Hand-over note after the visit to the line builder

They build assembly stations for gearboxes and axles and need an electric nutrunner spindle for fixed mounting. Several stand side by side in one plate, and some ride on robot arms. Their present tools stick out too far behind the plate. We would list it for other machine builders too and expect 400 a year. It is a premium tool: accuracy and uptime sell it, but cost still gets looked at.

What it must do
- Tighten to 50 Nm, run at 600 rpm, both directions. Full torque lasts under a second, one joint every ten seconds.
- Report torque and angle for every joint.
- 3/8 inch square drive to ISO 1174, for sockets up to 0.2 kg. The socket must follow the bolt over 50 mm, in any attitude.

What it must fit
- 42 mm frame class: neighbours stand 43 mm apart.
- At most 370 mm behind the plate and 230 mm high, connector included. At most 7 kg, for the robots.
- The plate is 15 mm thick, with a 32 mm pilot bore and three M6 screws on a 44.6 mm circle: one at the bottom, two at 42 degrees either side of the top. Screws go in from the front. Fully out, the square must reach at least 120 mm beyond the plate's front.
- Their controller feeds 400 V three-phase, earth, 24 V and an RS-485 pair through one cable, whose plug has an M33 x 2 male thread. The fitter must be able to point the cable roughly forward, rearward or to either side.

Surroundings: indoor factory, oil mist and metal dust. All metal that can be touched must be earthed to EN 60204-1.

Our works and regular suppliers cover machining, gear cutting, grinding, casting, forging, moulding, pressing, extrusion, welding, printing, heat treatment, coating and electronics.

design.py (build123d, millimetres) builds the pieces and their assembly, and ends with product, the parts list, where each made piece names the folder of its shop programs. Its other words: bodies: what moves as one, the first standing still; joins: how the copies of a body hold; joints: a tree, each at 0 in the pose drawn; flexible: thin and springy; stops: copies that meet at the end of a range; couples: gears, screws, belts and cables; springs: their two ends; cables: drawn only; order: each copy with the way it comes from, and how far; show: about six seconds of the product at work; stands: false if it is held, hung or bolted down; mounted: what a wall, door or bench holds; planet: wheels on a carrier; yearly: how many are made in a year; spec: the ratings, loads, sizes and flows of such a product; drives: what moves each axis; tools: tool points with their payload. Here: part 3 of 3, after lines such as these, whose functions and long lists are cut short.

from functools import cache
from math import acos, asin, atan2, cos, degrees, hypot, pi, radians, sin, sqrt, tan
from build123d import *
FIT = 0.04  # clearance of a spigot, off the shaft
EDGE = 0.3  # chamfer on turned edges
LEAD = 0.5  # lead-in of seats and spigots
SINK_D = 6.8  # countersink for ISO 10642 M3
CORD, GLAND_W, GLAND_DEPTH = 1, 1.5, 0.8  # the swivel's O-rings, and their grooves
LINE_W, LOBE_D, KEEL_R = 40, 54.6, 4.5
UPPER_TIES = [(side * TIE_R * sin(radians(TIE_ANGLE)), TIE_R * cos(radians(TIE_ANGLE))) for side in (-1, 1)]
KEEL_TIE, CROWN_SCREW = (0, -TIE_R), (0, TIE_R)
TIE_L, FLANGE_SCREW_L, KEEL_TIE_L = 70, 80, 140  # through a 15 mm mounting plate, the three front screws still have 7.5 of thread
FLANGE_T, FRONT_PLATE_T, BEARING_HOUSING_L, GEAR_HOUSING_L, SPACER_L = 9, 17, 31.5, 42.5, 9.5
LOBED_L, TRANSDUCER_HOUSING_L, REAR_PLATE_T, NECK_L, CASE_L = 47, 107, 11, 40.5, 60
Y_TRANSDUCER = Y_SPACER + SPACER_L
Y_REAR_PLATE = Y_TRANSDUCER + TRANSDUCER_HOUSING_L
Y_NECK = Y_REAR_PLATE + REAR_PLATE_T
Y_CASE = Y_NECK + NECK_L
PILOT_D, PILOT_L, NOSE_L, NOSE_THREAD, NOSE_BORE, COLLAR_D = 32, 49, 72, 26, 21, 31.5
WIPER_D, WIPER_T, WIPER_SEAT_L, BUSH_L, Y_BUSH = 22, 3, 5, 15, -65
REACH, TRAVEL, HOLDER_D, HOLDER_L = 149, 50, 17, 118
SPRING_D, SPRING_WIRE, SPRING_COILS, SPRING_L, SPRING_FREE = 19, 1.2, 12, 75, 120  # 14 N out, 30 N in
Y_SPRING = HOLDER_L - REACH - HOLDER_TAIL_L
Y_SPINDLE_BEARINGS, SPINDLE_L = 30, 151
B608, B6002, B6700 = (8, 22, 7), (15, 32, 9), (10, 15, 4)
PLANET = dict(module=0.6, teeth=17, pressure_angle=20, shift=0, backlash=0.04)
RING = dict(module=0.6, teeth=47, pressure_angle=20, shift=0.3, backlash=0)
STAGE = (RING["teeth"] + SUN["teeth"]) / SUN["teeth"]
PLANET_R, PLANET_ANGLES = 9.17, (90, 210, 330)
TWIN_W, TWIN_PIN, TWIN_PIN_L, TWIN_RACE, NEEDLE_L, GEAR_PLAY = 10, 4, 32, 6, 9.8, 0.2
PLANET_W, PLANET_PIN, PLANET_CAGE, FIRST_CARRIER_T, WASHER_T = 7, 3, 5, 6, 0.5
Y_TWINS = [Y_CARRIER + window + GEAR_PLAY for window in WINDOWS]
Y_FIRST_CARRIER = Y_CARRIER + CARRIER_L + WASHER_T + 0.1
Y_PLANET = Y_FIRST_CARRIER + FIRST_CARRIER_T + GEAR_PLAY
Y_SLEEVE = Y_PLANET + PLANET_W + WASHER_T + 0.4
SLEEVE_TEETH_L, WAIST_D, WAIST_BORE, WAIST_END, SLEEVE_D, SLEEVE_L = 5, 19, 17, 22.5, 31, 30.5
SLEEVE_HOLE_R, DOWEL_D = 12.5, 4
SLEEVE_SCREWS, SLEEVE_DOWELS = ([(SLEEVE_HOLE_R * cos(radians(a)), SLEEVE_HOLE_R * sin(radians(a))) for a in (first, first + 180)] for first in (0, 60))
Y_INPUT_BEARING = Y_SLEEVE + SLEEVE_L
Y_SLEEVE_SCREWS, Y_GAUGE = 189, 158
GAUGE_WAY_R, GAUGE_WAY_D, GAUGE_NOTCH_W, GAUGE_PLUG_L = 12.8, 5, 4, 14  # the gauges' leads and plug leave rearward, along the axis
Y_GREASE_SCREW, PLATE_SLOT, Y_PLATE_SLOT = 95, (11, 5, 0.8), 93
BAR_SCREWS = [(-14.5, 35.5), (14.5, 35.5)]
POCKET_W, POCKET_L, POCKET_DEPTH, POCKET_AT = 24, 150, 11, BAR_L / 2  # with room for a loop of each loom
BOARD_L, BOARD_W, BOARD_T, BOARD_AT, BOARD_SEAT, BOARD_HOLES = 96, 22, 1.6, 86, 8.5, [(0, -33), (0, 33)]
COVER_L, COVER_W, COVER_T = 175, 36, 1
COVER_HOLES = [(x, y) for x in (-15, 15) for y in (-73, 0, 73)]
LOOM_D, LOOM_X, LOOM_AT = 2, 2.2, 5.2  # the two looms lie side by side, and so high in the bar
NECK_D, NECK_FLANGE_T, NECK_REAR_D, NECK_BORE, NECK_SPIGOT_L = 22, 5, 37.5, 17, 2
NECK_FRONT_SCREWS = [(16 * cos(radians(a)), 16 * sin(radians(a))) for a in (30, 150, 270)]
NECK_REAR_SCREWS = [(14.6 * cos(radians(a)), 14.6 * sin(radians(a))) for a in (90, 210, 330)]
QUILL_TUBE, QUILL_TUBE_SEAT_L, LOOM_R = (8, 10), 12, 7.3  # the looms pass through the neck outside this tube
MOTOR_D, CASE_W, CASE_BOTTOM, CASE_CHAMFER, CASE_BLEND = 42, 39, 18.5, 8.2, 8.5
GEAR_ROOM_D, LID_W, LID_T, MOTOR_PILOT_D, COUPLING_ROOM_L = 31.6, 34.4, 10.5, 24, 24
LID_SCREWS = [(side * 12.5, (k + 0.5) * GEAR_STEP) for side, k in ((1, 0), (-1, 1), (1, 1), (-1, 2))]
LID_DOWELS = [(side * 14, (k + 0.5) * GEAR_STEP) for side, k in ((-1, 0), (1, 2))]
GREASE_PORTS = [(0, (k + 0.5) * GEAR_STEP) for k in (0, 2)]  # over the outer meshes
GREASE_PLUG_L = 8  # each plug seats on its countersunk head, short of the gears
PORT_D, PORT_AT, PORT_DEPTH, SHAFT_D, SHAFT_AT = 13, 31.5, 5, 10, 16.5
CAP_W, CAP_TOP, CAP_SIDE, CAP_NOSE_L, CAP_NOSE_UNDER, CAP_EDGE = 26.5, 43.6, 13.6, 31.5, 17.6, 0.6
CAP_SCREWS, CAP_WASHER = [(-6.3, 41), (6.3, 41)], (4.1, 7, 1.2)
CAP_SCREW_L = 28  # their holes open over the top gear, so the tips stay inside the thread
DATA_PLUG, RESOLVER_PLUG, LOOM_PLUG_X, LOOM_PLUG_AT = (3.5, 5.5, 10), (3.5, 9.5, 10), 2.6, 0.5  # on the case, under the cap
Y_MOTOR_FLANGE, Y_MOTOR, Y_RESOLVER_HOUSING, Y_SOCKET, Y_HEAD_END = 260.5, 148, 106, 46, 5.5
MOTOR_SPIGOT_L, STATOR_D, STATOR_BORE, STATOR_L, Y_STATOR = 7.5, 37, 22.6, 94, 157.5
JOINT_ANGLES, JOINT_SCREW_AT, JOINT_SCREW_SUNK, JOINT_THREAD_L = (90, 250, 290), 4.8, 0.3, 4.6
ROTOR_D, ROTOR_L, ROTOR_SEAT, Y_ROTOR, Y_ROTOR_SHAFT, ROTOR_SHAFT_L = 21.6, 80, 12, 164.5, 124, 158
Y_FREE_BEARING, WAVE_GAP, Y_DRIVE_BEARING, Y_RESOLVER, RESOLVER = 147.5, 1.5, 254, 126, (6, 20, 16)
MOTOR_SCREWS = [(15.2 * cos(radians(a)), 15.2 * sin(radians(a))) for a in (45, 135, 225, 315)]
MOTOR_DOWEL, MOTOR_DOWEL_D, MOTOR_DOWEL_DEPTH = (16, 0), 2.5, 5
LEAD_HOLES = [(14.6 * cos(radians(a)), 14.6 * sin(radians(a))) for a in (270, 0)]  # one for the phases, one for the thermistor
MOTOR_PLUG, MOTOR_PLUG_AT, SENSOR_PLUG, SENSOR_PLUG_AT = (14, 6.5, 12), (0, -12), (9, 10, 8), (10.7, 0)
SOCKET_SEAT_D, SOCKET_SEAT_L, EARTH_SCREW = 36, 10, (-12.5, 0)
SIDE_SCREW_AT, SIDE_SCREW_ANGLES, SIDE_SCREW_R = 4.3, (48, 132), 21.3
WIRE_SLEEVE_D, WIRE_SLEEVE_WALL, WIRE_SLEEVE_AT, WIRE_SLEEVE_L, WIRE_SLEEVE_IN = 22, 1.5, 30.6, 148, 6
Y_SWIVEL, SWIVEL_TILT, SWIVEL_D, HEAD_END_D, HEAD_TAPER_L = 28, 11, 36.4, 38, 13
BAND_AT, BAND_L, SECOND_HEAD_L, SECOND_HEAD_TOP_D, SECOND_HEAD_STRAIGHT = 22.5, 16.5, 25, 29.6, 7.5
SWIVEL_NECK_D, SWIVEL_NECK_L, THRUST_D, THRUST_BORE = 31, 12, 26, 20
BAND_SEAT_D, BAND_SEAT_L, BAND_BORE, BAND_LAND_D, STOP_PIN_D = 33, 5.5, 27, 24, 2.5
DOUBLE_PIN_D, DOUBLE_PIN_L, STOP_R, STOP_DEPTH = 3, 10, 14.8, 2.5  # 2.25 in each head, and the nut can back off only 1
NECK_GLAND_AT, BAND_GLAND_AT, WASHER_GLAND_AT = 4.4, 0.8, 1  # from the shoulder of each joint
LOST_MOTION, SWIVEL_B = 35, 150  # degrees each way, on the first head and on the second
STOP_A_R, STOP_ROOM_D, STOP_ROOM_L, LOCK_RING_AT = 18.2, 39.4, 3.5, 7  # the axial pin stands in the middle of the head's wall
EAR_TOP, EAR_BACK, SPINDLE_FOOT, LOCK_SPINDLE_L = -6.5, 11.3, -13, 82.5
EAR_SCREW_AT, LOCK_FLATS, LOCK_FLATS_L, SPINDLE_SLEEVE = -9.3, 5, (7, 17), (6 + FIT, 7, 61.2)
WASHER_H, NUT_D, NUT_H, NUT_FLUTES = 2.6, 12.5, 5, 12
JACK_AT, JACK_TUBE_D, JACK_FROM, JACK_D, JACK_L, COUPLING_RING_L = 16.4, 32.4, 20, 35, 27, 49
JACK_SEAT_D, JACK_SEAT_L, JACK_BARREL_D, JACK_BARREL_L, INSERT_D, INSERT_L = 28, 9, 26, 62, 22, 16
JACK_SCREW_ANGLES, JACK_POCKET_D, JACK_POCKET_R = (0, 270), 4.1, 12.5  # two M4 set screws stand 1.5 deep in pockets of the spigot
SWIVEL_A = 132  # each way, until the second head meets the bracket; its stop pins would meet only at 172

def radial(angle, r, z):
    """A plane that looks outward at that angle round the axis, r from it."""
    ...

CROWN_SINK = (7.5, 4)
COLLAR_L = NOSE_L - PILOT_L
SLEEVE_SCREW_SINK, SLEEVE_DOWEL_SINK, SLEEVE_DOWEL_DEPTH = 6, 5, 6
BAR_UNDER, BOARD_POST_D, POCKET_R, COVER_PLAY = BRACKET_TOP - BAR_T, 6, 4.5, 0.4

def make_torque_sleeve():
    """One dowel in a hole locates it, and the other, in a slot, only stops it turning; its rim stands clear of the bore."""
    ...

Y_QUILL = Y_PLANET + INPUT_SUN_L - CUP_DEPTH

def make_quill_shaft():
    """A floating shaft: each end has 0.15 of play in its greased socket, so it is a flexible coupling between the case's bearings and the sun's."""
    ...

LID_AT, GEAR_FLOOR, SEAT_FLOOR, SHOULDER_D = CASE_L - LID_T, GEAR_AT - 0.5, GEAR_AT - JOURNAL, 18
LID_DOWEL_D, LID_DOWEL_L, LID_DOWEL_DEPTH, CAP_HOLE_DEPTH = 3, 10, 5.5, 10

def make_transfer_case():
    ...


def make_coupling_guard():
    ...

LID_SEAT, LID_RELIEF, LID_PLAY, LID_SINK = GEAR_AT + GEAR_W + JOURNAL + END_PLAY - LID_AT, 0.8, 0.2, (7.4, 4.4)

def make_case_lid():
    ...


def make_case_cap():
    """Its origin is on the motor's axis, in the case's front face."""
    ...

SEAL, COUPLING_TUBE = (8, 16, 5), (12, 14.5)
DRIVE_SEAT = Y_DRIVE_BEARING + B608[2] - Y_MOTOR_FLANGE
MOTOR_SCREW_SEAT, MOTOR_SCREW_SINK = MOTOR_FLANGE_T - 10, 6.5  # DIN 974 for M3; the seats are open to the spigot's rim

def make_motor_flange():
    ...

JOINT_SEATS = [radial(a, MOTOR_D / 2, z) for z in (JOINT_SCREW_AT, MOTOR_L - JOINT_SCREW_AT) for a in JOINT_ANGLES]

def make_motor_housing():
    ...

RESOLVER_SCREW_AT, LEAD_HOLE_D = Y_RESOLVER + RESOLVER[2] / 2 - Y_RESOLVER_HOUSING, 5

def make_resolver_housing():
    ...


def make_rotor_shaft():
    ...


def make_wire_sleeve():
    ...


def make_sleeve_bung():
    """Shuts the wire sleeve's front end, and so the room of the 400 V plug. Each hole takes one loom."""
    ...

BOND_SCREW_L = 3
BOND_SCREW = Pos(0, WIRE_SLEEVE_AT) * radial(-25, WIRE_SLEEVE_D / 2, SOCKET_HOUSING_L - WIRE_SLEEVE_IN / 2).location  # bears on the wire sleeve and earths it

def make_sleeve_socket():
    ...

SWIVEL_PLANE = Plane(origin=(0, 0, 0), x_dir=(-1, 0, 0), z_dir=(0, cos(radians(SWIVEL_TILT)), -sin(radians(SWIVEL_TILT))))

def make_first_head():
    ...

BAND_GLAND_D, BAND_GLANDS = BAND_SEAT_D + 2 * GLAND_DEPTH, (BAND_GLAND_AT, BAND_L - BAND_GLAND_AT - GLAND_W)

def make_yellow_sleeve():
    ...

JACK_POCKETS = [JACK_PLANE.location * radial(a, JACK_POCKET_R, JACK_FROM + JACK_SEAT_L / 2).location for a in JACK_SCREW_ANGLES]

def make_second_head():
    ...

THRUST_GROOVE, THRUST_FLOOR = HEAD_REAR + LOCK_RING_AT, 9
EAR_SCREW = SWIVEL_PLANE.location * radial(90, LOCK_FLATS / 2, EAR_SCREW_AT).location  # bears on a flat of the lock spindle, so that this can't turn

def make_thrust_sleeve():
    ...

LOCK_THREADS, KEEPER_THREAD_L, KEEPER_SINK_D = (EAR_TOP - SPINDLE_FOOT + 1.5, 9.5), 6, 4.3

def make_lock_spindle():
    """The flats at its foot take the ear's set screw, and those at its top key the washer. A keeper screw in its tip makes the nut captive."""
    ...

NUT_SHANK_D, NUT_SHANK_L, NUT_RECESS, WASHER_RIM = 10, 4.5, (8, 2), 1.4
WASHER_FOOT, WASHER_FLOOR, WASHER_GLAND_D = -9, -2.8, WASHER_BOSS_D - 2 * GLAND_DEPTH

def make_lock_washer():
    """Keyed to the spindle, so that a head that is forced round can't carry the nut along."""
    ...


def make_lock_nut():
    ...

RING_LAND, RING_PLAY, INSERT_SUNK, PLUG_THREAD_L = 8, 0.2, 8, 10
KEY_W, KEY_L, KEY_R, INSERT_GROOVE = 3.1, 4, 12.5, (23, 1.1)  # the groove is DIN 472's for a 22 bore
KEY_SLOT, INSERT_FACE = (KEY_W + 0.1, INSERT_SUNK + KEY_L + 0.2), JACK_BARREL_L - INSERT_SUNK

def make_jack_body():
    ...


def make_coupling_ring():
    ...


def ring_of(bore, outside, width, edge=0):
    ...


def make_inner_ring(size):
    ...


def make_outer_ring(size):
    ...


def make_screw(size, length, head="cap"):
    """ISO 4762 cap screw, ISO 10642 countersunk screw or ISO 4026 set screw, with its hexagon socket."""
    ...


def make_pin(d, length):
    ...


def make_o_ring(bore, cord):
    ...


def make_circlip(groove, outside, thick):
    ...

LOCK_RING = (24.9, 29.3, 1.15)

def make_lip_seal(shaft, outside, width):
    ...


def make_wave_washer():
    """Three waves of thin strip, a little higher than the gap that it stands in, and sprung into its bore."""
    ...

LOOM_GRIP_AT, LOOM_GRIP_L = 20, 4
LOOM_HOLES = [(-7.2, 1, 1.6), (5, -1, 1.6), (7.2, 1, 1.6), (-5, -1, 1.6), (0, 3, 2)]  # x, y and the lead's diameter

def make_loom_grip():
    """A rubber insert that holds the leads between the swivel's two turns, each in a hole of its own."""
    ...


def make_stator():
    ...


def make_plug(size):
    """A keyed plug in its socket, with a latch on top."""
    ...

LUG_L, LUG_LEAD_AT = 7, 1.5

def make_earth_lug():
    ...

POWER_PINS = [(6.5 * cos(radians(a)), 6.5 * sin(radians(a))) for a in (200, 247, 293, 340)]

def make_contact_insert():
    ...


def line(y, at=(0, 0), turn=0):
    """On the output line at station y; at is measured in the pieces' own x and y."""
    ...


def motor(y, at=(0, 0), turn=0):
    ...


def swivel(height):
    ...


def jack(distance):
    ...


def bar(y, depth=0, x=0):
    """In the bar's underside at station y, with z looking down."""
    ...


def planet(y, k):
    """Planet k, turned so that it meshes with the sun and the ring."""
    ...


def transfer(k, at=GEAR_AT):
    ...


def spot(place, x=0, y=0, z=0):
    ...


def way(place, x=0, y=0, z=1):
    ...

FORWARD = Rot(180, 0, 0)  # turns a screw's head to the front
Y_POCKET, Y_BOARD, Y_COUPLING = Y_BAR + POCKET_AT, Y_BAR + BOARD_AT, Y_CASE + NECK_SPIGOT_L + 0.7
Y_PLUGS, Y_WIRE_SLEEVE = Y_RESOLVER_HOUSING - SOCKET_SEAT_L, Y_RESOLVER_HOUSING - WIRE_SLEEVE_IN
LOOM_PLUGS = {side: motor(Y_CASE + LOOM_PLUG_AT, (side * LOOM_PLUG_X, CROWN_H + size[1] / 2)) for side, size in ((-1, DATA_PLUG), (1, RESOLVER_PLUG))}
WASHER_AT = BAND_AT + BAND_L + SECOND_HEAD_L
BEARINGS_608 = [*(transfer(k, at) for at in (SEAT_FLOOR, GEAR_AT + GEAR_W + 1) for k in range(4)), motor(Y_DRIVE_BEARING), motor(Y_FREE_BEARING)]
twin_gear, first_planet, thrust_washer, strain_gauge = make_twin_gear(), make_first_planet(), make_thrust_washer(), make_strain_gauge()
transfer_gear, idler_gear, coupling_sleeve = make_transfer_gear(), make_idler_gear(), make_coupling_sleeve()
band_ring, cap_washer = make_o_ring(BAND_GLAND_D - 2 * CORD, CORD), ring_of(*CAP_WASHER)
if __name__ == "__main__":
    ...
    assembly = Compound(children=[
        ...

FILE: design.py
        line(Y_SLEEVE) * make_torque_sleeve(),  # Torque sleeve-1
        *[line(Y_GAUGE, turn=a - 20) * strain_gauge for a in (0, 180)],  # Strain gauge
        *[line(Y_INPUT_BEARING - SLEEVE_DOWEL_DEPTH, at) * make_pin(DOWEL_D, 12) for at in SLEEVE_DOWELS],  # Sleeve dowel
        line(Y_QUILL) * make_quill_shaft(),  # Quill shaft-1
        *[place * coupling_sleeve for place in (line(Y_COUPLING), transfer(3, Y_COUPLING - Y_CASE))],  # Coupling sleeve
        *[transfer(k) * transfer_gear for k in (0, 3)],  # Transfer gear
        *[transfer(k) * idler_gear for k in (1, 2)],  # Idler gear
        *[place * make_inner_ring(B608) for place in BEARINGS_608],  # Bearing inner
        *[place * make_outer_ring(B608) for place in BEARINGS_608],  # Bearing outer
        line(Y_CASE) * make_transfer_case(),  # Transfer case-1
        line(Y_CASE) * make_coupling_guard(),  # Coupling guard-1
        line(Y_CASE + LID_AT) * make_case_lid(),  # Case lid-1
        *[line(Y_CASE + LID_AT - LID_DOWEL_DEPTH, at) * make_pin(LID_DOWEL_D, LID_DOWEL_L) for at in LID_DOWELS],  # Lid dowel
        LOOM_PLUGS[-1] * make_plug(DATA_PLUG),  # Data plug-1
        LOOM_PLUGS[1] * make_plug(RESOLVER_PLUG),  # Resolver plug-1
        motor(Y_CASE + MOTOR_DOWEL_DEPTH - 8, MOTOR_DOWEL) * make_pin(MOTOR_DOWEL_D, 8),  # Motor dowel-1
        motor(Y_CASE) * make_case_cap(),  # Case cap-1
        motor(Y_MOTOR_FLANGE) * make_motor_flange(),  # Motor flange-1
        motor(Y_CASE + 3) * make_o_ring(MOTOR_PILOT_D - 2.4, 1.5),  # Motor flange O-ring-1
        motor(Y_MOTOR_FLANGE + DRIVE_SEAT + 1) * make_lip_seal(*SEAL),  # Shaft seal-1
        motor(Y_MOTOR) * make_motor_housing(),  # Motor housing-1
        motor(Y_STATOR) * make_stator(),  # Stator-1
        motor(Y_ROTOR) * ring_of(ROTOR_SEAT + FIT, ROTOR_D, ROTOR_L, LEAD),  # Rotor-1
        transfer(3, Y_ROTOR_SHAFT - Y_CASE) * make_rotor_shaft(),  # Rotor shaft-1
        motor(Y_FREE_BEARING - WAVE_GAP) * make_wave_washer(),  # Wave washer-1
        motor(Y_RESOLVER_HOUSING) * make_resolver_housing(),  # Resolver housing-1
        motor(Y_RESOLVER) * ring_of(12, RESOLVER[1] - FIT, RESOLVER[2], EDGE),  # Resolver stator-1
        motor(Y_RESOLVER) * ring_of(RESOLVER[0], 11.4, RESOLVER[2], EDGE),  # Resolver rotor-1
        motor(Y_RESOLVER_HOUSING - SOCKET_SEAT_L, EARTH_SCREW) * FORWARD * make_earth_lug(),  # Earth lug-1
        motor(Y_PLUGS - MOTOR_PLUG[2], MOTOR_PLUG_AT) * make_plug(MOTOR_PLUG),  # Motor plug-1
        motor(Y_PLUGS - SENSOR_PLUG[2], SENSOR_PLUG_AT) * make_plug(SENSOR_PLUG),  # Sensor plug-1
        motor(Y_WIRE_SLEEVE) * make_wire_sleeve(),  # Wire sleeve-1
        motor(Y_WIRE_SLEEVE + 1) * make_sleeve_bung(),  # Sleeve bung-1
        motor(Y_SOCKET) * make_sleeve_socket(),  # Sleeve socket-1
        motor(Y_SOCKET - NECK_GLAND_AT - GLAND_W / 2) * make_o_ring(SWIVEL_NECK_D - 2 * GLAND_DEPTH, CORD),  # Swivel O-ring-1
        motor(Y_SOCKET) * radial(90, THRUST_D / 2 + 0.2, -STOP_ROOM_L / 2).location * make_pin(STOP_PIN_D, 6),  # Radial stop pin-1
        motor(Y_SWIVEL) * make_thrust_sleeve(),  # Thrust sleeve-1
        motor(Y_SWIVEL + LOOM_GRIP_AT) * make_loom_grip(),  # Loom grip-1
        motor(Y_SWIVEL + THRUST_GROOVE) * make_circlip(*LOCK_RING),  # Lock ring-1
        motor(Y_SWIVEL) * make_first_head(),  # First head-1
        motor(Y_SOCKET - 8.4, (0, -STOP_A_R)) * make_pin(STOP_PIN_D, 8),  # Axial stop pin-1
        swivel(BAND_AT) * make_yellow_sleeve(),  # Yellow sleeve-1
        *[swivel(BAND_AT + start + GLAND_W / 2) * band_ring for start in BAND_GLANDS],  # Band O-ring
        swivel(BAND_AT + (BAND_L - DOUBLE_PIN_L) / 2) * Pos(0, STOP_R) * make_pin(DOUBLE_PIN_D, DOUBLE_PIN_L),  # Double stop pin-1
        swivel(BAND_AT + BAND_L) * make_second_head(),  # Second head-1
        swivel(SPINDLE_FOOT) * make_lock_spindle(),  # Lock spindle-1
        swivel(WASHER_AT) * make_lock_washer(),  # Lock washer-1
        swivel(WASHER_AT - WASHER_GLAND_AT - GLAND_W / 2) * make_o_ring(WASHER_GLAND_D, CORD),  # Washer O-ring-1
        swivel(EAR_TOP) * ring_of(*SPINDLE_SLEEVE),  # Spindle sleeve-1
        swivel(WASHER_AT + WASHER_H) * make_lock_nut(),  # Lock nut-1
        jack(JACK_FROM) * make_jack_body(),  # Jack body-1
        jack(JACK_FROM + JACK_BARREL_L - INSERT_SUNK - INSERT_L) * make_contact_insert(),  # Contact insert-1
        jack(JACK_FROM + INSERT_FACE + 0.05) * make_circlip(18.6, INSERT_GROOVE[0], 1),  # Insert circlip-1
        jack(JACK_FROM + JACK_L) * make_coupling_ring(),  # Coupling ring-1
        jack(JACK_FROM + JACK_L + RING_LAND + 0.15) * make_circlip(*LOCK_RING),  # Lock ring-2
        *[line(0, at) * FORWARD * make_screw(6, FLANGE_SCREW_L) for at in UPPER_TIES],  # Flange screw
        *[line(Y_TRANSDUCER + LOBED_L, at) * make_screw(6, TIE_L) for at in UPPER_TIES],  # Tie screw
        line(0, KEEL_TIE) * FORWARD * make_screw(6, KEEL_TIE_L),  # Keel screw-1
        line(CROWN_SINK[1], CROWN_SCREW) * FORWARD * make_screw(4, 12),  # Screw M4x12-1
        *[line(Y_CASE - NECK_FLANGE_T, at) * FORWARD * make_screw(4, 12) for at in NECK_REAR_SCREWS],  # Screw M4x12
        *[line(Y_CASE + CASE_L - LID_SINK[1], at) * make_screw(4, 14) for at in LID_SCREWS],  # Lid screw
        *[line(FLANGE_T, at) * FORWARD * make_screw(6, 25) for at in BAR_SCREWS],  # Front bar screw
        *[line(Y_NECK, at) * make_screw(6, 20) for at in BAR_SCREWS],  # Rear bar screw
        *[line(Y_NECK + NECK_FLANGE_T, at) * make_screw(4, 22) for at in NECK_FRONT_SCREWS],  # Neck screw
        *[line(Y_SLEEVE_SCREWS, at) * make_screw(3, 20) for at in SLEEVE_SCREWS],  # Sleeve screw
        *[line(Y_GREASE_SCREW) * radial(a, LINE_W / 2, 0).location * make_screw(3, 5, "countersunk") for a in (0, 180)],  # Grease screw
        *[bar(Y_BOARD + y, BOARD_SEAT - BOARD_T, x) * make_screw(2.5, 5) for x, y in BOARD_HOLES],  # Screw M2.5x5
        *[bar(Y_POCKET + y, 0, x) * make_screw(2.5, 5) for x, y in COVER_HOLES],  # Screw M2.5x5
        line(Y_CASE + PORT_DEPTH + 0.5, (0, PORT_AT)) * FORWARD * make_screw(8, 6, "set"),  # Port plug-1
        *[line(Y_CASE + CASE_L, at) * make_screw(3, GREASE_PLUG_L, "countersunk") for at in GREASE_PORTS],  # Grease plug
        *[motor(Y_CASE + z, (x, CAP_TOP)) * Rot(-90, 0, 0) * cap_washer for x, z in CAP_SCREWS],  # Cap washer
        *[motor(Y_CASE + z, (x, CAP_TOP + CAP_WASHER[2])) * Rot(-90, 0, 0) * make_screw(4, CAP_SCREW_L) for x, z in CAP_SCREWS],  # Cap screw

        *[motor(Y_MOTOR) * seat.offset(-JOINT_SCREW_SUNK).location * make_screw(3, 6, "countersunk") for seat in JOINT_SEATS],  # Joint screw
        *[motor(Y_MOTOR_FLANGE + MOTOR_SCREW_SEAT, at) * FORWARD * make_screw(3, 16) for at in MOTOR_SCREWS],  # Motor screw
        motor(Y_RESOLVER_HOUSING) * radial(90, (RESOLVER[1] - FIT) / 2 + 10, RESOLVER_SCREW_AT).location * make_screw(3, 10, "set"),  # Resolver screw-1
        motor(Y_RESOLVER_HOUSING - SOCKET_SEAT_L - 0.6, EARTH_SCREW) * FORWARD * make_screw(3, 6),  # Earth screw-1
        *[motor(Y_RESOLVER_HOUSING) * radial(a, SIDE_SCREW_R, -SIDE_SCREW_AT).location * make_screw(3, 8, "countersunk") for a in SIDE_SCREW_ANGLES],  # Side screw
        motor(Y_SOCKET) * BOND_SCREW * Pos(0, 0, BOND_SCREW_L) * make_screw(3, BOND_SCREW_L, "set"),  # Bond screw-1
        *[swivel(BAND_AT + BAND_L) * pocket * Pos(0, 0, 5) * make_screw(4, 5, "set") for pocket in JACK_POCKETS],  # Jack screw
        motor(Y_SWIVEL) * EAR_SCREW * Pos(0, 0, 5) * make_screw(3, 5, "set"),  # Ear screw-1
        swivel(SPINDLE_FOOT + LOCK_SPINDLE_L + (SINK_D - KEEPER_SINK_D) / 2) * make_screw(3, 6, "countersunk"),  # Keeper screw-1
    ])


def made(folder, material, finish, **more):
    return {"folder": folder, "material": material, "finish": finish, **more}


def thread(male, d, pitch, start, end):
    return {"male": male, "d": d, "pitch": pitch, "from": [0, 0, start], "to": [0, 0, end]}


def copies(name, numbers):
    return [f"{name}-{n}" for n in (range(1, numbers + 1) if isinstance(numbers, int) else numbers)]


def bearing(n):
    return [f"Bearing inner-{n}", f"Bearing outer-{n}"]


def hinge(name, on, moves, place, **more):
    return {"name": name, "type": "hinge", "on": on, "moves": moves, "at": spot(place), "axis": way(place), **more}


def put(names, direction=None, travel=None):
    step = {"put": [names] if isinstance(names, str) else names}
    return step if direction is None else {**step, "from": direction, "travel": travel}


def from_the_side(name, at, along):
    """A screw that is brought in between the neck's flanges, and runs so far along the axis."""
    return {"put": [name], "path": [[0, along, 0], way(line(0), *at, 0)]}


def via(body, place, x, y, *direction):
    """A point of a cable at x, y of that place, and the way it runs there."""
    return [body, spot(place, x, y), way(place, *direction)]


def through_swivel(pin, hole, behind=0):
    """From a contact of the jack, past the lock spindle, and through that hole of the loom grip into the sleeve socket."""
    x, high, _ = LOOM_HOLES[hole]
    return [via("second head", jack(JACK_FROM + JACK_BARREL_L - INSERT_SUNK - INSERT_L), *pin, 0, 0, -1),
            via("second head", jack(JACK_FROM + 6), x, -2, 0, 0, -1),
            via("second head", jack(behind + 9), x, -2, 0, 0, -1),
            via("second head", swivel(BAND_AT + BAND_L + 5), -x, behind, 0, 0, -1),
            via("first head", swivel(high + 8), -x, behind, 0, 0, -1),
            via("first head", motor(Y_SWIVEL + behind + 9), x, high, 0, 0, 1),
            via("first head", motor(Y_SWIVEL + LOOM_GRIP_AT + LOOM_GRIP_L), x, high, 0, 0, 1)]


def to_stator(hole, dx, dy=0):
    """From a plug, through that lead hole of the resolver housing."""
    x, y = LEAD_HOLES[hole]
    return [via("frame", motor(station), x + dx, y + dy, 0, 0, 1) for station in (Y_PLUGS, Y_MOTOR, Y_STATOR)]


def to_case(side):
    """Through the bung and the wire sleeve to that plug under the cap."""
    return [*(via("frame", motor(station), side * LOOM_X, WIRE_SLEEVE_AT, 0, 0, 1) for station in (Y_PLUGS, Y_WIRE_SLEEVE + WIRE_SLEEVE_L)),
            via("frame", LOOM_PLUGS[side], 0, 0, 0, 0, 1)]


def up_the_groove(x, start, deep, bend):
    """From that height up the rear plate's groove, so deep in it, and forward into the bar's pocket."""
    high = BAR_UNDER + LOOM_AT
    return [via("frame", line(Y_REAR_PLATE + deep), x, start + bend, 0, 1, 0),
            via("frame", line(Y_REAR_PLATE + deep), x, high - bend, 0, 1, 0),
            via("frame", line(Y_REAR_PLATE + deep - bend), x, high, 0, 0, -1),
            via("frame", line(Y_POCKET + POCKET_L / 2), x, high, 0, 0, -1)]


def to_board(side, plug):
    """From that plug under the cap down the case, past the motor's coupling, through the neck, and up into the bar."""
    down, x, low, deep, bend = Y_CASE + SHAFT_AT, side * LOOM_X, sqrt(LOOM_R**2 - LOOM_X**2), 3.8, 3 * LOOM_D
    return [via("frame", LOOM_PLUGS[side] * Pos(0, 0, DATA_PLUG[2]), 0, 0, 0, 0, 1),
            via("frame", motor(down), x, 19, 0, -1, 0),
            via("frame", motor(down), x, 14.5, 0, -1, 0),
            via("frame", motor(down), 5.5 * side, 7.8, 0.7 * side, -0.7, 0),
            via("frame", motor(down), 9.3 * side, 0, 0, -1, 0),
            via("frame", motor(down), 5.5 * side, -7.8, -0.7 * side, -0.7, 0),
            via("frame", motor(down), x, -14.5, 0, -1, 0),
            via("frame", line(down), x, low + 8, 0, -1, 0),
            via("frame", line(down - 8), x, low, 0, 0, -1),
            via("frame", line(Y_REAR_PLATE + deep + bend), x, low, 0, 0, -1),
            *up_the_groove(x, low, deep, bend),
            via("frame", line(Y_BOARD + BOARD_L / 2), plug, BAR_UNDER + LOOM_AT, 0, 0, -1)]


def from_gauge(side):
    """Round the sleeve's waist, and rearward through its notch to the gauge plug."""
    return [via("frame", line(Y_GAUGE), side * (WAIST_D / 2 + 0.7), 0, 0, 1, 0),
            via("frame", line(Y_GAUGE + 1), 6.5 * side, 9.5, -0.7 * side, 0.65, 0.3),
            *(via("frame", line(station), 0.7 * side, GAUGE_WAY_R, 0, 0, 1) for station in (Y_SLEEVE + WAIST_END - 0.5, Y_REAR_PLATE - GAUGE_PLUG_L))]


def from_gauge_plug():
    """Up between the looms, and along the pocket's side to the board's front."""
    low, high, front, bend = BAR_UNDER + COVER_T + 1.2, BAR_UNDER + LOOM_AT, Y_BOARD - BOARD_L / 2, 4.6
    return [via("frame", line(Y_REAR_PLATE), 0, GAUGE_WAY_R, 0, 0, 1),
            *up_the_groove(0, GAUGE_WAY_R, bend, bend),
            via("frame", line(Y_POCKET + POCKET_L / 2 - 12), 0, low, 0, 0, -1),
            via("frame", line(Y_BOARD + BOARD_L / 2), 10, low, 0, 0, -1),
            via("frame", line(front - 8), 10, low, 0, 0, -1),
            via("frame", line(front - 13.2), 5, (low + high) / 2, -1, 0.3, 0),
            via("frame", line(front - 8), 0, high, 0, 0, 1),
            via("frame", line(front), 0, high, 0, 0, 1)]


def outward(place, angle):
    return way(place * radial(angle, 0, 0).location)


C45, ALLOY, CASE_STEEL, ALU, CAST_ALU = "steel C45", "alloy steel 42CrMo4", "case-hardening steel 16MnCr5", "aluminium 6061-T6", "aluminium A356"
BLACK_STEEL, BLACK_ALU, BLACK_PAINT, STEEL = "#474749 blackened steel", "#3a3a3c anodised aluminium", "#343436 paint", "steel"
REAR, FRONT, UP, DOWN, ALONG_B, ALONG_JACK = [0, 1, 0], [0, -1, 0], [0, 0, 1], [0, 0, -1], way(swivel(0)), way(jack(0))
PHASES, EARTH = ("brown plastic", "black plastic", "grey plastic"), "green plastic"
PLANET_RATIO = -RING["teeth"] / PLANET["teeth"]
SCREWS = {"Flange screw": f"ISO4762 M6x{FLANGE_SCREW_L}", "Tie screw": f"ISO4762 M6x{TIE_L}", "Keel screw": f"ISO4762 M6x{KEEL_TIE_L}", "Screw M4x12": "ISO4762 M4x12",
          "Lid screw": "ISO4762 M4x14", "Front bar screw": "ISO4762 M6x25", "Rear bar screw": "ISO4762 M6x20", "Neck screw": "ISO4762 M4x22", "Sleeve screw": "ISO4762 M3x20",
          "Grease screw": "ISO10642 M3x5", "Screw M2.5x5": "ISO4762 M2.5x5", "Port plug": "ISO4026 M8x6", "Grease plug": f"ISO10642 M3x{GREASE_PLUG_L}", "Cap screw": f"ISO4762 M4x{CAP_SCREW_L}",
          "Joint screw": "ISO10642 M3x6", "Motor screw": "ISO4762 M3x16", "Resolver screw": "ISO4026 M3x10", "Earth screw": "ISO4762 M3x6", "Side screw": "ISO10642 M3x8", "Bond screw": f"ISO4026 M3x{BOND_SCREW_L}",
          "Jack screw": "ISO4026 M4x5", "Ear screw": "ISO4026 M3x5", "Keeper screw": "ISO10642 M3x6"}
O_RINGS = {"Gear housing": (B6002[1] - 2.4, 1.5), "Motor flange": (MOTOR_PILOT_D - 2.4, 1.5), "Swivel": (SWIVEL_NECK_D - 2 * GLAND_DEPTH, CORD),
           "Band": (BAND_GLAND_D - 2 * CORD, CORD), "Washer": (WASHER_GLAND_D, CORD)}
TWINS = [(3 * row + k + 1, y, k) for row, y in enumerate(Y_TWINS) for k in range(3)]
MOTOR_KIT, RESOLVER_KIT = "frameless slotless servo motor 37 x 94, 3 phase 400 V, 3.4 Nm and 11 A peak, 13000 rpm, with thermistor", "frameless resolver size 08, 3 V 10 kHz"

product = {
    "name": "Folded fixtured nutrunner spindle, 42 mm frame, 50 Nm",
    "yearly": 400,
    "pieces": {
        "Nose": made("nose", C45, BLACK_STEEL, threads=[thread(True, NOSE_THREAD, 1, -NOSE_L, -PILOT_L - 2)]),
        "Nose collar": made("nose_collar", C45, BLACK_STEEL, threads=[thread(False, NOSE_THREAD, 1, 0, COLLAR_L)]),
        "Guide bush": made("guide_bush", "phosphor bronze", "bronze"),
        "Socket holder": made("socket_holder", ALLOY, "#6e6e70 steel"),
        "Holder spring": made("holder_spring", "spring steel", STEEL),
        "Output spindle": made("output_spindle", ALLOY, STEEL),
        "Front plate": made("front_plate", C45, BLACK_STEEL),
        "Bearing housing": made("bearing_housing", C45, BLACK_STEEL),
        "Gear housing": made("gear_housing", C45, BLACK_STEEL),
        "Spacer ring": made("spacer_ring", C45, BLACK_STEEL),
        "Transducer housing": made("transducer_housing", C45, BLACK_STEEL),
        "Rear plate": made("rear_plate", C45, BLACK_STEEL),
        "Groove cover": made("groove_cover", "steel DC01", BLACK_STEEL),
        "Bracket bar": made("bracket_bar", C45, BLACK_STEEL),
        "Bar shim": made("bar_shim", "steel DC01", BLACK_STEEL),
        "Board cover": made("board_cover", "stainless steel 304", "stainless steel"),
        "Signal board": made("signal_board", "FR4", "green"),
        "Neck adapter": made("neck_adapter", C45, BLACK_STEEL),
        "Quill tube": made("quill_tube", "stainless steel 304", "stainless steel"),
        "Ring gear": made("ring_gear", ALLOY, STEEL),
        "Output carrier": made("output_carrier", ALLOY, STEEL),
        "Twin gear": made("twin_gear", CASE_STEEL, STEEL),
        "Second sun": made("second_sun", CASE_STEEL, STEEL),
        "First carrier": made("first_carrier", ALLOY, STEEL),
        "First planet": made("first_planet", CASE_STEEL, STEEL),
        "Input sun": made("input_sun", CASE_STEEL, STEEL),
        "Thrust washer": made("thrust_washer", "spring steel", STEEL),
        "Torque sleeve": made("torque_sleeve", ALLOY, STEEL),
        "Quill shaft": made("quill_shaft", ALLOY, STEEL),
        "Coupling sleeve": made("coupling_sleeve", ALLOY, STEEL),
        "Transfer gear": made("transfer_gear", ALLOY, STEEL),
        "Idler gear": made("idler_gear", ALLOY, STEEL),
        "Transfer case": made("transfer_case", ALU, BLACK_ALU),
        "Coupling guard": made("coupling_guard", ALU, "aluminium"),
        "Case lid": made("case_lid", ALU, BLACK_ALU),
        "Case cap": made("case_cap", ALU, BLACK_ALU),
        "Motor flange": made("motor_flange", ALU, BLACK_ALU),
        "Motor housing": made("motor_housing", ALU, BLACK_ALU),
        "Resolver housing": made("resolver_housing", ALU, BLACK_ALU),
        "Rotor shaft": made("rotor_shaft", ALLOY, STEEL),
        "Wire sleeve": made("wire_sleeve", "aluminium 6063-T6", "aluminium"),
        "Sleeve bung": made("sleeve_bung", "rubber NBR", "black rubber"),
        "Sleeve socket": made("sleeve_socket", CAST_ALU, BLACK_PAINT),
        "Thrust sleeve": made("thrust_sleeve", C45, STEEL, threads=[{"male": False, "d": 6, "pitch": 1, "from": spot(SWIVEL_PLANE.location, z=EAR_TOP), "to": spot(SWIVEL_PLANE.location, z=-THRUST_D / 2)}]),
        "First head": made("first_head", CAST_ALU, BLACK_PAINT),
        "Yellow sleeve": made("yellow_sleeve", ALU, "#ffc814 paint"),
        "Second head": made("second_head", CAST_ALU, BLACK_PAINT),
        "Lock spindle": made("lock_spindle", C45, BLACK_STEEL, threads=[thread(True, 6, 1, 0, LOCK_THREADS[0]), thread(True, 6, 1, LOCK_SPINDLE_L - LOCK_THREADS[1], LOCK_SPINDLE_L)]),
        "Lock washer": made("lock_washer", C45, BLACK_STEEL),
        "Lock nut": made("lock_nut", C45, BLACK_STEEL, threads=[thread(False, 6, 1, -NUT_SHANK_L, NUT_H - NUT_RECESS[1])]),
        "Jack body": made("jack_body", ALU, BLACK_ALU),
        "Coupling ring": made("coupling_ring", ALU, BLACK_ALU),
        "Stator": {"bought": MOTOR_KIT, "material": "copper", "finish": "copper", "grams": 430},
        "Rotor": {"bought": MOTOR_KIT, "material": "steel", "finish": "#b59a3c plastic", "grams": 140},
        "Resolver stator": {"bought": RESOLVER_KIT, "material": "steel", "finish": STEEL, "grams": 20},
        "Resolver rotor": {"bought": RESOLVER_KIT, "material": "steel", "finish": "copper", "grams": 8},
        "Strain gauge": {"bought": "foil shear strain gauge, half bridge 2 x 350 ohm", "material": "polyimide", "finish": "#c8781e plastic", "grams": 0.1},
        "Contact insert": {"bought": "keyed hybrid connector insert 22 mm, 4 power contacts 630 V 20 A, of which PE is sprung to the shell, and 4 signal contacts", "material": "PBT-GF30 V0", "finish": "black plastic", "grams": 12},
        "Motor plug": {"bought": "keyed plug and socket, 3 poles and a leading earth, 600 V 16 A", "material": "PA6 V0", "finish": "white plastic", "grams": 3},
        "Sensor plug": {"bought": "keyed plug and socket, 8 poles, 50 V 1 A", "material": "PA6 V0", "finish": "white plastic", "grams": 1},
        **{f"{name} plug": {"bought": f"keyed wire-to-wire plug and socket, {poles} poles at 1 mm, 50 V 1 A", "material": "PA6 V0", "finish": "white plastic", "grams": 0.4}
           for name, poles in (("Data", 4), ("Resolver", 8))},
        "Gauge plug": {"bought": "round keyed plug and socket, 4 poles, 50 V 1 A", "material": "PA6 V0", "finish": "black plastic", "grams": 0.6},
        "Earth lug": {"bought": "ring terminal M3", "material": "brass", "finish": "tin", "grams": 0.25},
        "Bearing inner": {"bought": "BEARING 608"}, "Bearing outer": {"bought": "BEARING 608"},
        "Spindle bearing inner": {"bought": "BEARING 6002"}, "Spindle bearing outer": {"bought": "BEARING 6002"},
        **{f"Input bearing {ring}": {"bought": "ball bearing 6700-2Z, 10x15x4, 15000 rpm", "material": "bearing steel 100Cr6", "finish": STEEL, "grams": grams}
           for ring, grams in (("inner", 0.7), ("outer", 1.2))},
        "Twin needle set": {"bought": "15 needle rollers ISO 3096 1 x 9.8", "material": "bearing steel 100Cr6", "finish": STEEL, "grams": 0.9},
        "Planet needle cage": {"bought": "needle roller bearing K 3x5x7", "material": "steel", "finish": STEEL, "grams": 0.3},
        "Twin spindle": {"bought": "hardened dowel pin ISO 8734 4m6 x 32", "material": "bearing steel 100Cr6", "finish": STEEL, "grams": 3.1},
        "Planet axle": {"bought": "hardened dowel pin ISO 8734 3m6 x 12", "material": "bearing steel 100Cr6", "finish": STEEL, "grams": 0.7},
        "Sleeve dowel": {"bought": "hardened dowel pin ISO 8734 4m6 x 12", "material": "bearing steel 100Cr6", "finish": STEEL, "grams": 1.2},
        "Double stop pin": {"bought": "hardened dowel pin ISO 8734 3m6 x 10", "material": "bearing steel 100Cr6", "finish": STEEL, "grams": 0.55},
        "Lid dowel": {"bought": "ISO2338 3x10"}, "Motor dowel": {"bought": "ISO2338 2.5x8"}, "Radial stop pin": {"bought": "ISO2338 2.5x6"}, "Axial stop pin": {"bought": "ISO2338 2.5x8"},
        "Spindle circlip": {"bought": "circlip DIN 471 15x1", "material": "spring steel", "finish": BLACK_STEEL, "grams": 0.7, "flexible": True},
        "Insert circlip": {"bought": "circlip DIN 472 22x1", "material": "spring steel", "finish": BLACK_STEEL, "grams": 1.1, "flexible": True},
        "Cap washer": {"bought": "spring washer DIN 7980 M4", "material": "spring steel", "finish": BLACK_STEEL, "grams": 0.2},
        "Lock ring": {"bought": "spiral retaining ring, external, for a DIN 471 groove on 26 mm", "material": "spring steel", "finish": BLACK_STEEL, "grams": 2, "flexible": True},
        "Wave washer": {"bought": "wave spring, gap type that clings in a 22 mm bore, strip 0.3, 45 N", "material": "spring steel", "finish": STEEL, "grams": 0.3, "flexible": True},
        "Spindle sleeve": {"bought": "insulating sleeve, braided glass and silicone, 6 x 0.5, 4 kV", "material": "silicone", "finish": "white plastic", "grams": 1},
        "Loom grip": {"bought": "slit multi-hole cable sealing insert, 20 mm", "material": "rubber NBR", "finish": "black rubber", "grams": 1.5},
        "Wiper": {"bought": "wiper ring 17x22x3 NBR", "material": "rubber NBR", "finish": "black rubber", "grams": 0.6},
        "Shaft seal": {"bought": "radial shaft seal 8x16x5 FKM", "material": "rubber FKM", "finish": "black rubber", "grams": 1.5},
        **{f"{name} O-ring": {"bought": f"ORING {bore:g}x{cord:g}", "material": "rubber NBR"} for name, (bore, cord) in O_RINGS.items()},
        **{name: {"bought": size, "finish": BLACK_STEEL} for name, size in SCREWS.items()},
    },
    "bodies": {
        "frame": ["Nose-1"],
        "spindle": ["Output spindle-1", *copies("Spindle bearing inner", 2), "Spindle circlip-1", "Output carrier-1", *copies("Twin spindle", 3), "Holder spring-1"],
        "holder": ["Socket holder-1"],
        **{f"twin planet {n}": [f"Twin gear-{n}", f"Twin needle set-{n}"] for n, _, _ in TWINS},
        "first carrier": ["First carrier-1", "Second sun-1", *copies("Planet axle", 3), "Thrust washer-1"],
        **{f"first planet {n}": [f"First planet-{n}", f"Planet needle cage-{n}"] for n in (1, 2, 3)},
        "input shaft": ["Transfer gear-1", *copies("Bearing inner", (1, 5)), "Coupling sleeve-1", "Quill shaft-1", "Input sun-1", "Input bearing inner-1"],
        "lower idler": ["Idler gear-1", *copies("Bearing inner", (2, 6))],
        "upper idler": ["Idler gear-2", *copies("Bearing inner", (3, 7))],
        "rotor": ["Rotor shaft-1", "Rotor-1", "Resolver rotor-1", "Coupling sleeve-2", "Transfer gear-2", *copies("Bearing inner", (4, 8, 9, 10))],
        "first head": ["First head-1", "Axial stop pin-1", "Thrust sleeve-1", "Loom grip-1", "Lock ring-1", "Lock spindle-1", "Spindle sleeve-1", "Ear screw-1",
                       "Lock washer-1", "Washer O-ring-1", "Lock nut-1", "Keeper screw-1"],
        "yellow sleeve": ["Yellow sleeve-1", "Double stop pin-1", *copies("Band O-ring", 2)],
        "second head": ["Second head-1", "Jack body-1", *copies("Jack screw", 2), "Contact insert-1", "Insert circlip-1", "Lock ring-2"],
        "coupling ring": ["Coupling ring-1"],
    },
    # Screws take threadlocker, but the bond screw goes in dry, under a dab of silicone. The joints of the housings, the lid, the cap, the two covers and the jack's spigot take a
    # sealant that stays soft, and the wire sleeve is bedded in silicone at both ends. None of this is drawn
    # The wave washer is not driven in but springs against its bore
    "joins": [
        ["Guide bush-1", "Nose-1", "press"], ["Wiper-1", "Nose-1", "press"], ["Shaft seal-1", "Motor flange-1", "press"],
        *[[f"Spindle bearing inner-{n}", "Output spindle-1", "press"] for n in (1, 2)],
        *[[f"Twin spindle-{n}", "Output carrier-1", "press"] for n in (1, 2, 3)],
        *[[f"Planet axle-{n}", "First carrier-1", "press"] for n in (1, 2, 3)],
        ["Input bearing inner-1", "Input sun-1", "press"],
        *[[f"Bearing inner-{n + side}", gear, "press"] for side in (0, 4) for n, gear in enumerate(("Transfer gear-1", "Idler gear-1", "Idler gear-2", "Transfer gear-2"), 1)],
        *[[f"Bearing inner-{n}", "Rotor shaft-1", "press"] for n in (9, 10)],
        *[[f"Sleeve dowel-{n}", "Transducer housing-1", "press"] for n in (1, 2)], *[[f"Lid dowel-{n}", "Transfer case-1", "press"] for n in (1, 2)],
        *[[f"Strain gauge-{n}", "Torque sleeve-1", "glue"] for n in (1, 2)],
        ["Stator-1", "Motor housing-1", "glue"], ["Rotor-1", "Rotor shaft-1", "glue"], ["Resolver rotor-1", "Rotor shaft-1", "glue"],
        ["Radial stop pin-1", "Sleeve socket-1", "press"], ["Axial stop pin-1", "First head-1", "press"], ["Double stop pin-1", "Yellow sleeve-1", "press"],
        ["Motor dowel-1", "Transfer case-1", "press"], ["Wave washer-1", "Resolver housing-1", "press"], ["Loom grip-1", "Thrust sleeve-1", "press"],
        ["Motor plug-1", "Resolver housing-1", "glue"], ["Sensor plug-1", "Resolver housing-1", "glue"], ["Coupling guard-1", "Transfer case-1", "glue"],
        ["Data plug-1", "Transfer case-1", "glue"], ["Resolver plug-1", "Transfer case-1", "glue"], ["Gauge plug-1", "Transducer housing-1", "glue"],
        ["Quill tube-1", "Transducer housing-1", "glue"], ["Wire sleeve-1", "Sleeve socket-1", "glue"], ["Sleeve bung-1", "Wire sleeve-1", "press"],
    ],
    "joints": [
        hinge("output", "frame", "spindle", line(Y_SPINDLE_BEARINGS + B6002[2])),
        {"name": "socket slide", "type": "slide", "on": "spindle", "moves": "holder", "at": spot(line(Y_BUSH)), "axis": REAR, "range": [0, TRAVEL]},
        *[hinge(f"twin planet {n}", "spindle", f"twin planet {n}", planet(y + TWIN_W / 2, k)) for n, y, k in TWINS],
        hinge("first carrier", "frame", "first carrier", line(Y_FIRST_CARRIER)),
        *[hinge(f"first planet {k + 1}", "first carrier", f"first planet {k + 1}", planet(Y_PLANET + PLANET_W / 2, k)) for k in range(3)],
        *[hinge(name, "frame", name, transfer(k)) for k, name in enumerate(("input shaft", "lower idler", "upper idler", "rotor"))],
        hinge("swivel A", "frame", "first head", motor(Y_SOCKET - SWIVEL_NECK_L / 2), range=[-SWIVEL_A, SWIVEL_A], holds_by=["Thrust sleeve-1", "Sleeve socket-1"]),
        hinge("swivel B lost motion", "first head", "yellow sleeve", swivel(BAND_AT), range=[-LOST_MOTION, LOST_MOTION], holds_by=["Yellow sleeve-1", "First head-1"]),
        hinge("swivel B", "yellow sleeve", "second head", swivel(BAND_AT + BAND_L), range=[-SWIVEL_B, SWIVEL_B], holds_by=["Lock washer-1", "Second head-1"]),
        hinge("coupling ring", "second head", "coupling ring", jack(JACK_FROM + JACK_L)),
    ],
    "stops": [
        {"joint": "socket slide", "at": 0, "between": ["Socket holder-1", "Guide bush-1"]},
        {"joint": "socket slide", "at": TRAVEL, "between": ["Socket holder-1", "Output spindle-1"]},
        *[{"joint": "swivel A", "at": side * SWIVEL_A, "between": ["Second head-1", "Front plate-1"]} for side in (-1, 1)],
        *[{"joint": "swivel B lost motion", "at": side * LOST_MOTION, "between": ["Double stop pin-1", "First head-1"]} for side in (-1, 1)],
        *[{"joint": "swivel B", "at": side * SWIVEL_B, "between": ["Second head-1", "Double stop pin-1"]} for side in (-1, 1)],
    ],
    "couples": [
        *[{"follows": f"twin planet {n}", "drive": "output", "ratio": PLANET_RATIO, "between": [f"Twin gear-{n}", "Ring gear-1"], "planet": True} for n, _, _ in TWINS],
        {"follows": "first carrier", "drive": "output", "ratio": STAGE, "between": ["Second sun-1", "Twin gear-1"], "planet": True},
        *[{"follows": f"first planet {n}", "drive": "first carrier", "ratio": PLANET_RATIO, "between": [f"First planet-{n}", "Ring gear-1"], "planet": True} for n in (1, 2, 3)],
        {"follows": "input shaft", "drive": "first carrier", "ratio": STAGE, "between": ["Input sun-1", "First planet-1"], "planet": True},
        {"follows": "lower idler", "drive": "input shaft", "ratio": -1, "between": ["Idler gear-1", "Transfer gear-1"]},
        {"follows": "upper idler", "drive": "lower idler", "ratio": -1, "between": ["Idler gear-2", "Idler gear-1"]},
        {"follows": "rotor", "drive": "upper idler", "ratio": -1, "between": ["Transfer gear-2", "Idler gear-2"]},
    ],
    # 3.4 Nm x 21.3 x 0.85 gives 61 Nm at the square, or 54 when it is warm and worn, and 12,800 rpm gives 600. The controller brakes electrically.
    # "rated" is the tightening torque, given for under a second in each cycle and not continuously
    "drives": [{"joint": "output", "by": ["Stator-1", "Rotor-1"], "rated": 50, "peak": 60, "speed": 3600, "brake": False}],
    "tools": [{"on": "Socket holder-1", "at": spot(line(-REACH)), "payload_kg": 0.2}],
    "springs": [{"copy": "Holder spring-1", "from": ["holder", spot(line(Y_SPRING))], "to": ["spindle", spot(line(Y_SPRING + SPRING_L))]}],
    # The controller, in a cabinet of its own, holds the drive stage, its fuses and the stop circuit; its hybrid cable ends at the jack.
    # Motor rail: 3 x 400 V PWM, 11 A peak, jack contacts U, V, W (20 A) -> three 0.75 mm2 leads -> motor plug (16 A) -> stator.
    # Earth: jack PE -> motor plug -> earth screw on the motor; the PE contact also springs against the jack body's bare bore. Seats and threads are masked,
    # so the lock nut clamps washer, heads, yellow sleeve, thrust sleeve and socket together on bare metal. The lock spindle is sleeved where the leads pass it.
    # The bond screw, at 0.1 Nm in a bare thread of the socket, earths the wire sleeve.
    # Logic rail: 24 V, limited to 0.1 A by the controller, with the RS-485 pair -> data loom -> data plug -> board J1; the board makes 3.3 V from it.
    # Resolver and winding thermistor -> sensor plug -> resolver loom -> resolver plug -> board J2.
    # Torque: two half bridges of 350 ohms, 3.3 V, 10 mA, 1.23 mV/V at 50 Nm -> gauge plug -> board J3. There is no brake and no switch on the tool.
    # The board's three leads are plugged in before its cover is shut. Their free ends, 9 x 2.8 at most, pass the groove, the neck and the case's shaft.
    "cables": [
        *[{"d": 1.6, "finish": colour, "through": through_swivel(POWER_PINS[pin], hole) + [via("frame", motor(Y_PLUGS - MOTOR_PLUG[2]), x, MOTOR_PLUG_AT[1], 0, 0, 1)]}
          for colour, pin, hole, x in zip((*PHASES, EARTH), (0, 2, 3, 1), range(4), (-4.8, 1.6, 4.8, -1.6))],
        *[{"d": 1.6, "finish": colour, "through": to_stator(0, *at)} for colour, at in zip(PHASES, ((-0.9, -0.2), (0, 1.3), (0.9, -0.2)))],
        {"d": 1.6, "finish": EARTH, "through": [
            via("frame", motor(Y_PLUGS - LUG_LEAD_AT), -MOTOR_PLUG[0] / 2, MOTOR_PLUG_AT[1] - 0.5, -1, 0, 0), via("frame", motor(Y_PLUGS - LUG_LEAD_AT), EARTH_SCREW[0], -LUG_L, 0, 1, 0)]},
        {"d": LOOM_D, "finish": "violet plastic", "through": [*through_swivel((0, 4), 4, behind=5.2), via("frame", motor(Y_SOCKET + 26), -1, 5, 0, 0.3, 1), *to_case(-1)]},
        {"d": LOOM_D, "finish": "violet plastic", "through": to_board(-1, -6)},
        {"d": LOOM_D, "finish": "orange plastic", "through": [via("frame", motor(station), 7.3, 0, 0, 0, -1) for station in (Y_RESOLVER, Y_PLUGS)]},
        {"d": 1, "finish": "#d98ab0 plastic", "through": to_stator(1, -0.6)},
        {"d": LOOM_D, "finish": "orange plastic", "through": [
            via("frame", motor(Y_PLUGS - SENSOR_PLUG[2]), *SENSOR_PLUG_AT, 0, 0, -1), via("frame", motor(Y_PLUGS - 20), 5, 14, -0.3, 1, 0), *to_case(1)]},
        {"d": LOOM_D, "finish": "orange plastic", "through": to_board(1, 4)},
        *[{"d": 1, "finish": "red plastic", "through": from_gauge(side)} for side in (-1, 1)],
        {"d": 1.5, "finish": "red plastic", "through": from_gauge_plug()},
    ],
    "order": [
        put("Transducer housing-1"),
        put(copies("Sleeve dowel", 2), FRONT, 80),
        {"group": "input", "steps": [put("Input sun-1"), put(["Input bearing inner-1", "Input bearing outer-1"], REAR, 30)]},
        put("@input", FRONT, 100),
        {"group": "transducer", "steps": [put("Torque sleeve-1"), put("Strain gauge-1", [-1, 0, 0], 15), put("Strain gauge-2", [1, 0, 0], 15)]},
        put("Gauge plug-1", FRONT, 115),  # on the gauges' leads, ahead of the sleeve
        put("@transducer", FRONT, 80),
        put(copies("Sleeve screw", 2), REAR, 60),
        put("Ring gear-1", FRONT, 60),
        put("Thrust washer-2", FRONT, 60),
        {"group": "first stage", "steps": [
            put("First carrier-1"), put("Second sun-1", FRONT, 15), put(copies("Planet axle", 3), REAR, 15), put(copies("Planet needle cage", 3), REAR, 15),
            put(copies("First planet", 3), REAR, 15), put("Thrust washer-1", FRONT, 40)]},
        put("@first stage", FRONT, 60),
        {"group": "second stage", "steps": [
            put("Output carrier-1"),
            *[step for n, _, k in TWINS for step in (  # the needles stand in grease
                {"group": f"twin {n}", "steps": [put(f"Twin gear-{n}"), put(f"Twin needle set-{n}", REAR, 15)]}, put(f"@twin {n}", outward(line(0), PLANET_ANGLES[k]), 20))],
            put(copies("Twin spindle", 3), REAR, 40)]},
        put("@second stage", FRONT, 45),
        put("Spacer ring-1", FRONT, 45),
        {"group": "gear housing", "steps": [put("Gear housing-1"), put("Gear housing O-ring-1", FRONT, 15), put("Grease screw-1", [-1, 0, 0], 15), put("Grease screw-2", [1, 0, 0], 15)]},
        put("@gear housing", FRONT, 40),
        put(copies("Tie screw", 2), REAR, 80),
        {"group": "spindle", "steps": [
            put("Output spindle-1"), *[put([f"Spindle bearing inner-{n}", f"Spindle bearing outer-{n}"], REAR, 80) for n in (1, 2)],
            put("Spindle circlip-1", REAR, 60), put("Bearing housing-1", FRONT, 140)]},
        put("@spindle", FRONT, 60),
        put("Front plate-1", FRONT, 110),
        put("Holder spring-1", FRONT, 110),
        put("Socket holder-1", FRONT, 40),
        {"group": "nose", "steps": [put("Nose-1"), put("Guide bush-1", REAR, 90), put("Wiper-1", FRONT, 15)]},
        put("@nose", FRONT, 170),
        put("Screw M4x12-1", FRONT, 30),
        put([*copies("Flange screw", 2), "Keel screw-1"], FRONT, 150),
        put("Nose collar-1", FRONT, 110),
        {"group": "bracket", "steps": [  # the bar's end shuts the groove cover in before the plate is moved
            put("Rear plate-1"), put("Groove cover-1", FRONT, 10),
            {"group": "bar", "steps": [
                put("Bracket bar-1"), put("Signal board-1", DOWN, 20), put(copies("Screw M2.5x5", 2), DOWN, 20), put("Board cover-1", DOWN, 20),
                put(copies("Screw M2.5x5", range(3, 3 + len(COVER_HOLES))), DOWN, 20)]},
            put("@bar", FRONT, 20), put(copies("Rear bar screw", 2), REAR, 30)]},
        put("@bracket", REAR, 200),
        put("Bar shim-1", UP, 20),
        put(copies("Front bar screw", 2), FRONT, 35),
        put("Quill shaft-1", REAR, 100),
        put("Quill tube-1", REAR, 80),
        put("Coupling sleeve-1", REAR, 30),
        {"group": "case", "steps": [
            put("Transfer case-1"), put(copies("Lid dowel", 2), REAR, 25), put("Motor dowel-1", FRONT, 15),
            *[step for n, gear in enumerate(("Transfer gear-1", "Idler gear-1", "Idler gear-2", "Transfer gear-2"), 1) for step in (
                {"group": f"gear {n}", "steps": [put(gear), put(bearing(n), FRONT, 30), put(bearing(n + 4), REAR, 15)]}, put(f"@gear {n}", REAR, 55))],
            put("Case lid-1", REAR, 20), put(copies("Lid screw", len(LID_SCREWS)), REAR, 25), put(copies("Grease plug", 2), REAR, 15), put("Port plug-1", FRONT, 20),
            put("Coupling guard-1", FRONT, 30), put("Coupling sleeve-2", FRONT, 35), put("Neck adapter-1", FRONT, 15),
            *[from_the_side(f"Screw M4x12-{n}", at, -12.5) for n, at in enumerate(NECK_REAR_SCREWS, 2)]]},
        put("@case", REAR, 80),
        *[from_the_side(f"Neck screw-{n}", at, 22.5) for n, at in enumerate(NECK_FRONT_SCREWS, 1)],  # these three take a short L key
        {"group": "motor flange", "steps": [put("Motor flange-1"), put("Shaft seal-1", FRONT, 20), put("Motor flange O-ring-1", REAR, 30)]},
        put("@motor flange", FRONT, 35),
        put(copies("Motor screw", 4), FRONT, 30),
        {"group": "motor", "steps": [
            put("Motor housing-1"),
            {"group": "resolver", "steps": [
                put("Resolver housing-1"), put("Resolver stator-1", REAR, 35), put("Resolver screw-1", UP, 20), put("Wave washer-1", REAR, 15),
                put("Earth lug-1", FRONT, 10), put("Earth screw-1", FRONT, 15)]},
            put("@resolver", FRONT, 15),
            *[put(f"Joint screw-{n}", outward(motor(0), a), 10) for n, a in enumerate(JOINT_ANGLES, 1)],
            put("Stator-1", REAR, 110),
            put(["Motor plug-1", "Sensor plug-1"], FRONT, 15),
            {"group": "rotor", "steps": [put("Rotor shaft-1"), put("Rotor-1", FRONT, 130), put(bearing(9), REAR, 35), put(bearing(10), FRONT, 40), put("Resolver rotor-1", FRONT, 25)]},
            put("@rotor", REAR, 145)]},
        put("@motor", FRONT, 40),
        *[put(f"Joint screw-{n}", outward(motor(0), a), 10) for n, a in enumerate(JOINT_ANGLES, 4)],
        {"group": "swivel", "steps": [  # built on the bench round the jack's own leads, whose plugs hang out of the socket
            put("Sleeve socket-1"), put("Radial stop pin-1", UP, 10), put("Swivel O-ring-1", FRONT, 15), put("Thrust sleeve-1", FRONT, 30), put("Lock ring-1", REAR, 60),
            {"group": "first head", "steps": [put("First head-1"), put("Axial stop pin-1", REAR, 15)]},
            put("@first head", FRONT, 30),
            {"group": "yellow sleeve", "steps": [
                put("Yellow sleeve-1"), put("Double stop pin-1", ALONG_B, 20), put("Band O-ring-1", [-v for v in ALONG_B], 10), put("Band O-ring-2", ALONG_B, 10)]},
            put("@yellow sleeve", ALONG_B, 20),
            {"group": "jack", "steps": [
                put("Jack body-1"), put("Contact insert-1", ALONG_JACK, 30), put("Insert circlip-1", ALONG_JACK, 15), put("Coupling ring-1", ALONG_JACK, 40),
                put("Lock ring-2", ALONG_JACK, 45), put("Second head-1", [-v for v in ALONG_JACK], 20),
                *[put(f"Jack screw-{n}", outward(jack(0), a), 10) for n, a in enumerate(JACK_SCREW_ANGLES, 1)]]},
            put("@jack", ALONG_B, 20),
            {"group": "lock spindle", "steps": [put("Lock spindle-1"), put("Spindle sleeve-1", ALONG_B, 85)]},
            put("@lock spindle", ALONG_B, 90),
            put("Ear screw-1", way(motor(0) * EAR_SCREW), 85),
            {"group": "lock washer", "steps": [put("Lock washer-1"), put("Washer O-ring-1", [-v for v in ALONG_B], 15)]},
            put("@lock washer", ALONG_B, 20), put("Lock nut-1", ALONG_B, 20), put("Keeper screw-1", ALONG_B, 15), put("Loom grip-1", REAR, 60),
            {"group": "wire sleeve", "steps": [put("Wire sleeve-1"), put("Sleeve bung-1", FRONT, 15)]},
            put("@wire sleeve", REAR, 15), put("Bond screw-1", way(motor(0) * BOND_SCREW), 10)]},
        put("@swivel", FRONT, 170),
        *[put(f"Side screw-{n}", outward(motor(0), a), 15) for n, a in enumerate(SIDE_SCREW_ANGLES, 1)],
        put(["Data plug-1", "Resolver plug-1"], UP, 20),
        put("Case cap-1", UP, 45),
        put(copies("Cap washer", 2), UP, 10),
        put(copies("Cap screw", 2), UP, 35),
    ],
    "show": [
        {"move": {"swivel A": 35, "swivel B": -110, "coupling ring": 180}, "seconds": 1.2},
        {"move": {"swivel A": 0, "swivel B": 0, "coupling ring": 0}, "seconds": 1},
        {"move": {"socket slide": 37}, "seconds": 0.7},  # the machine sets the socket on the bolt
        {"move": {"output": 1080, "socket slide": 15}, "seconds": 1.8, "steady": True},  # rundown: the spring follows the bolt
        {"move": {"output": 1170, "socket slide": 14}, "seconds": 0.9},  # final tightening
        {"move": {"socket slide": 0}, "seconds": 0.5},
    ],
    "stands": False,
    "mounted": ["Nose-1"],  # by its pilot; the machine's plate, up to 15 thick, goes under the heads of the flange and keel screws and takes the reaction on them
    "spec": {
        "grams": 6100, "size": [MOTOR_D, REACH + Y_CASE + CASE_L, None], "volts": 400,  # the motor's rail; the board has 24 V on contacts of its own
        "loads": [{"joint": "output", "newton_metres": 50}],
    },
}
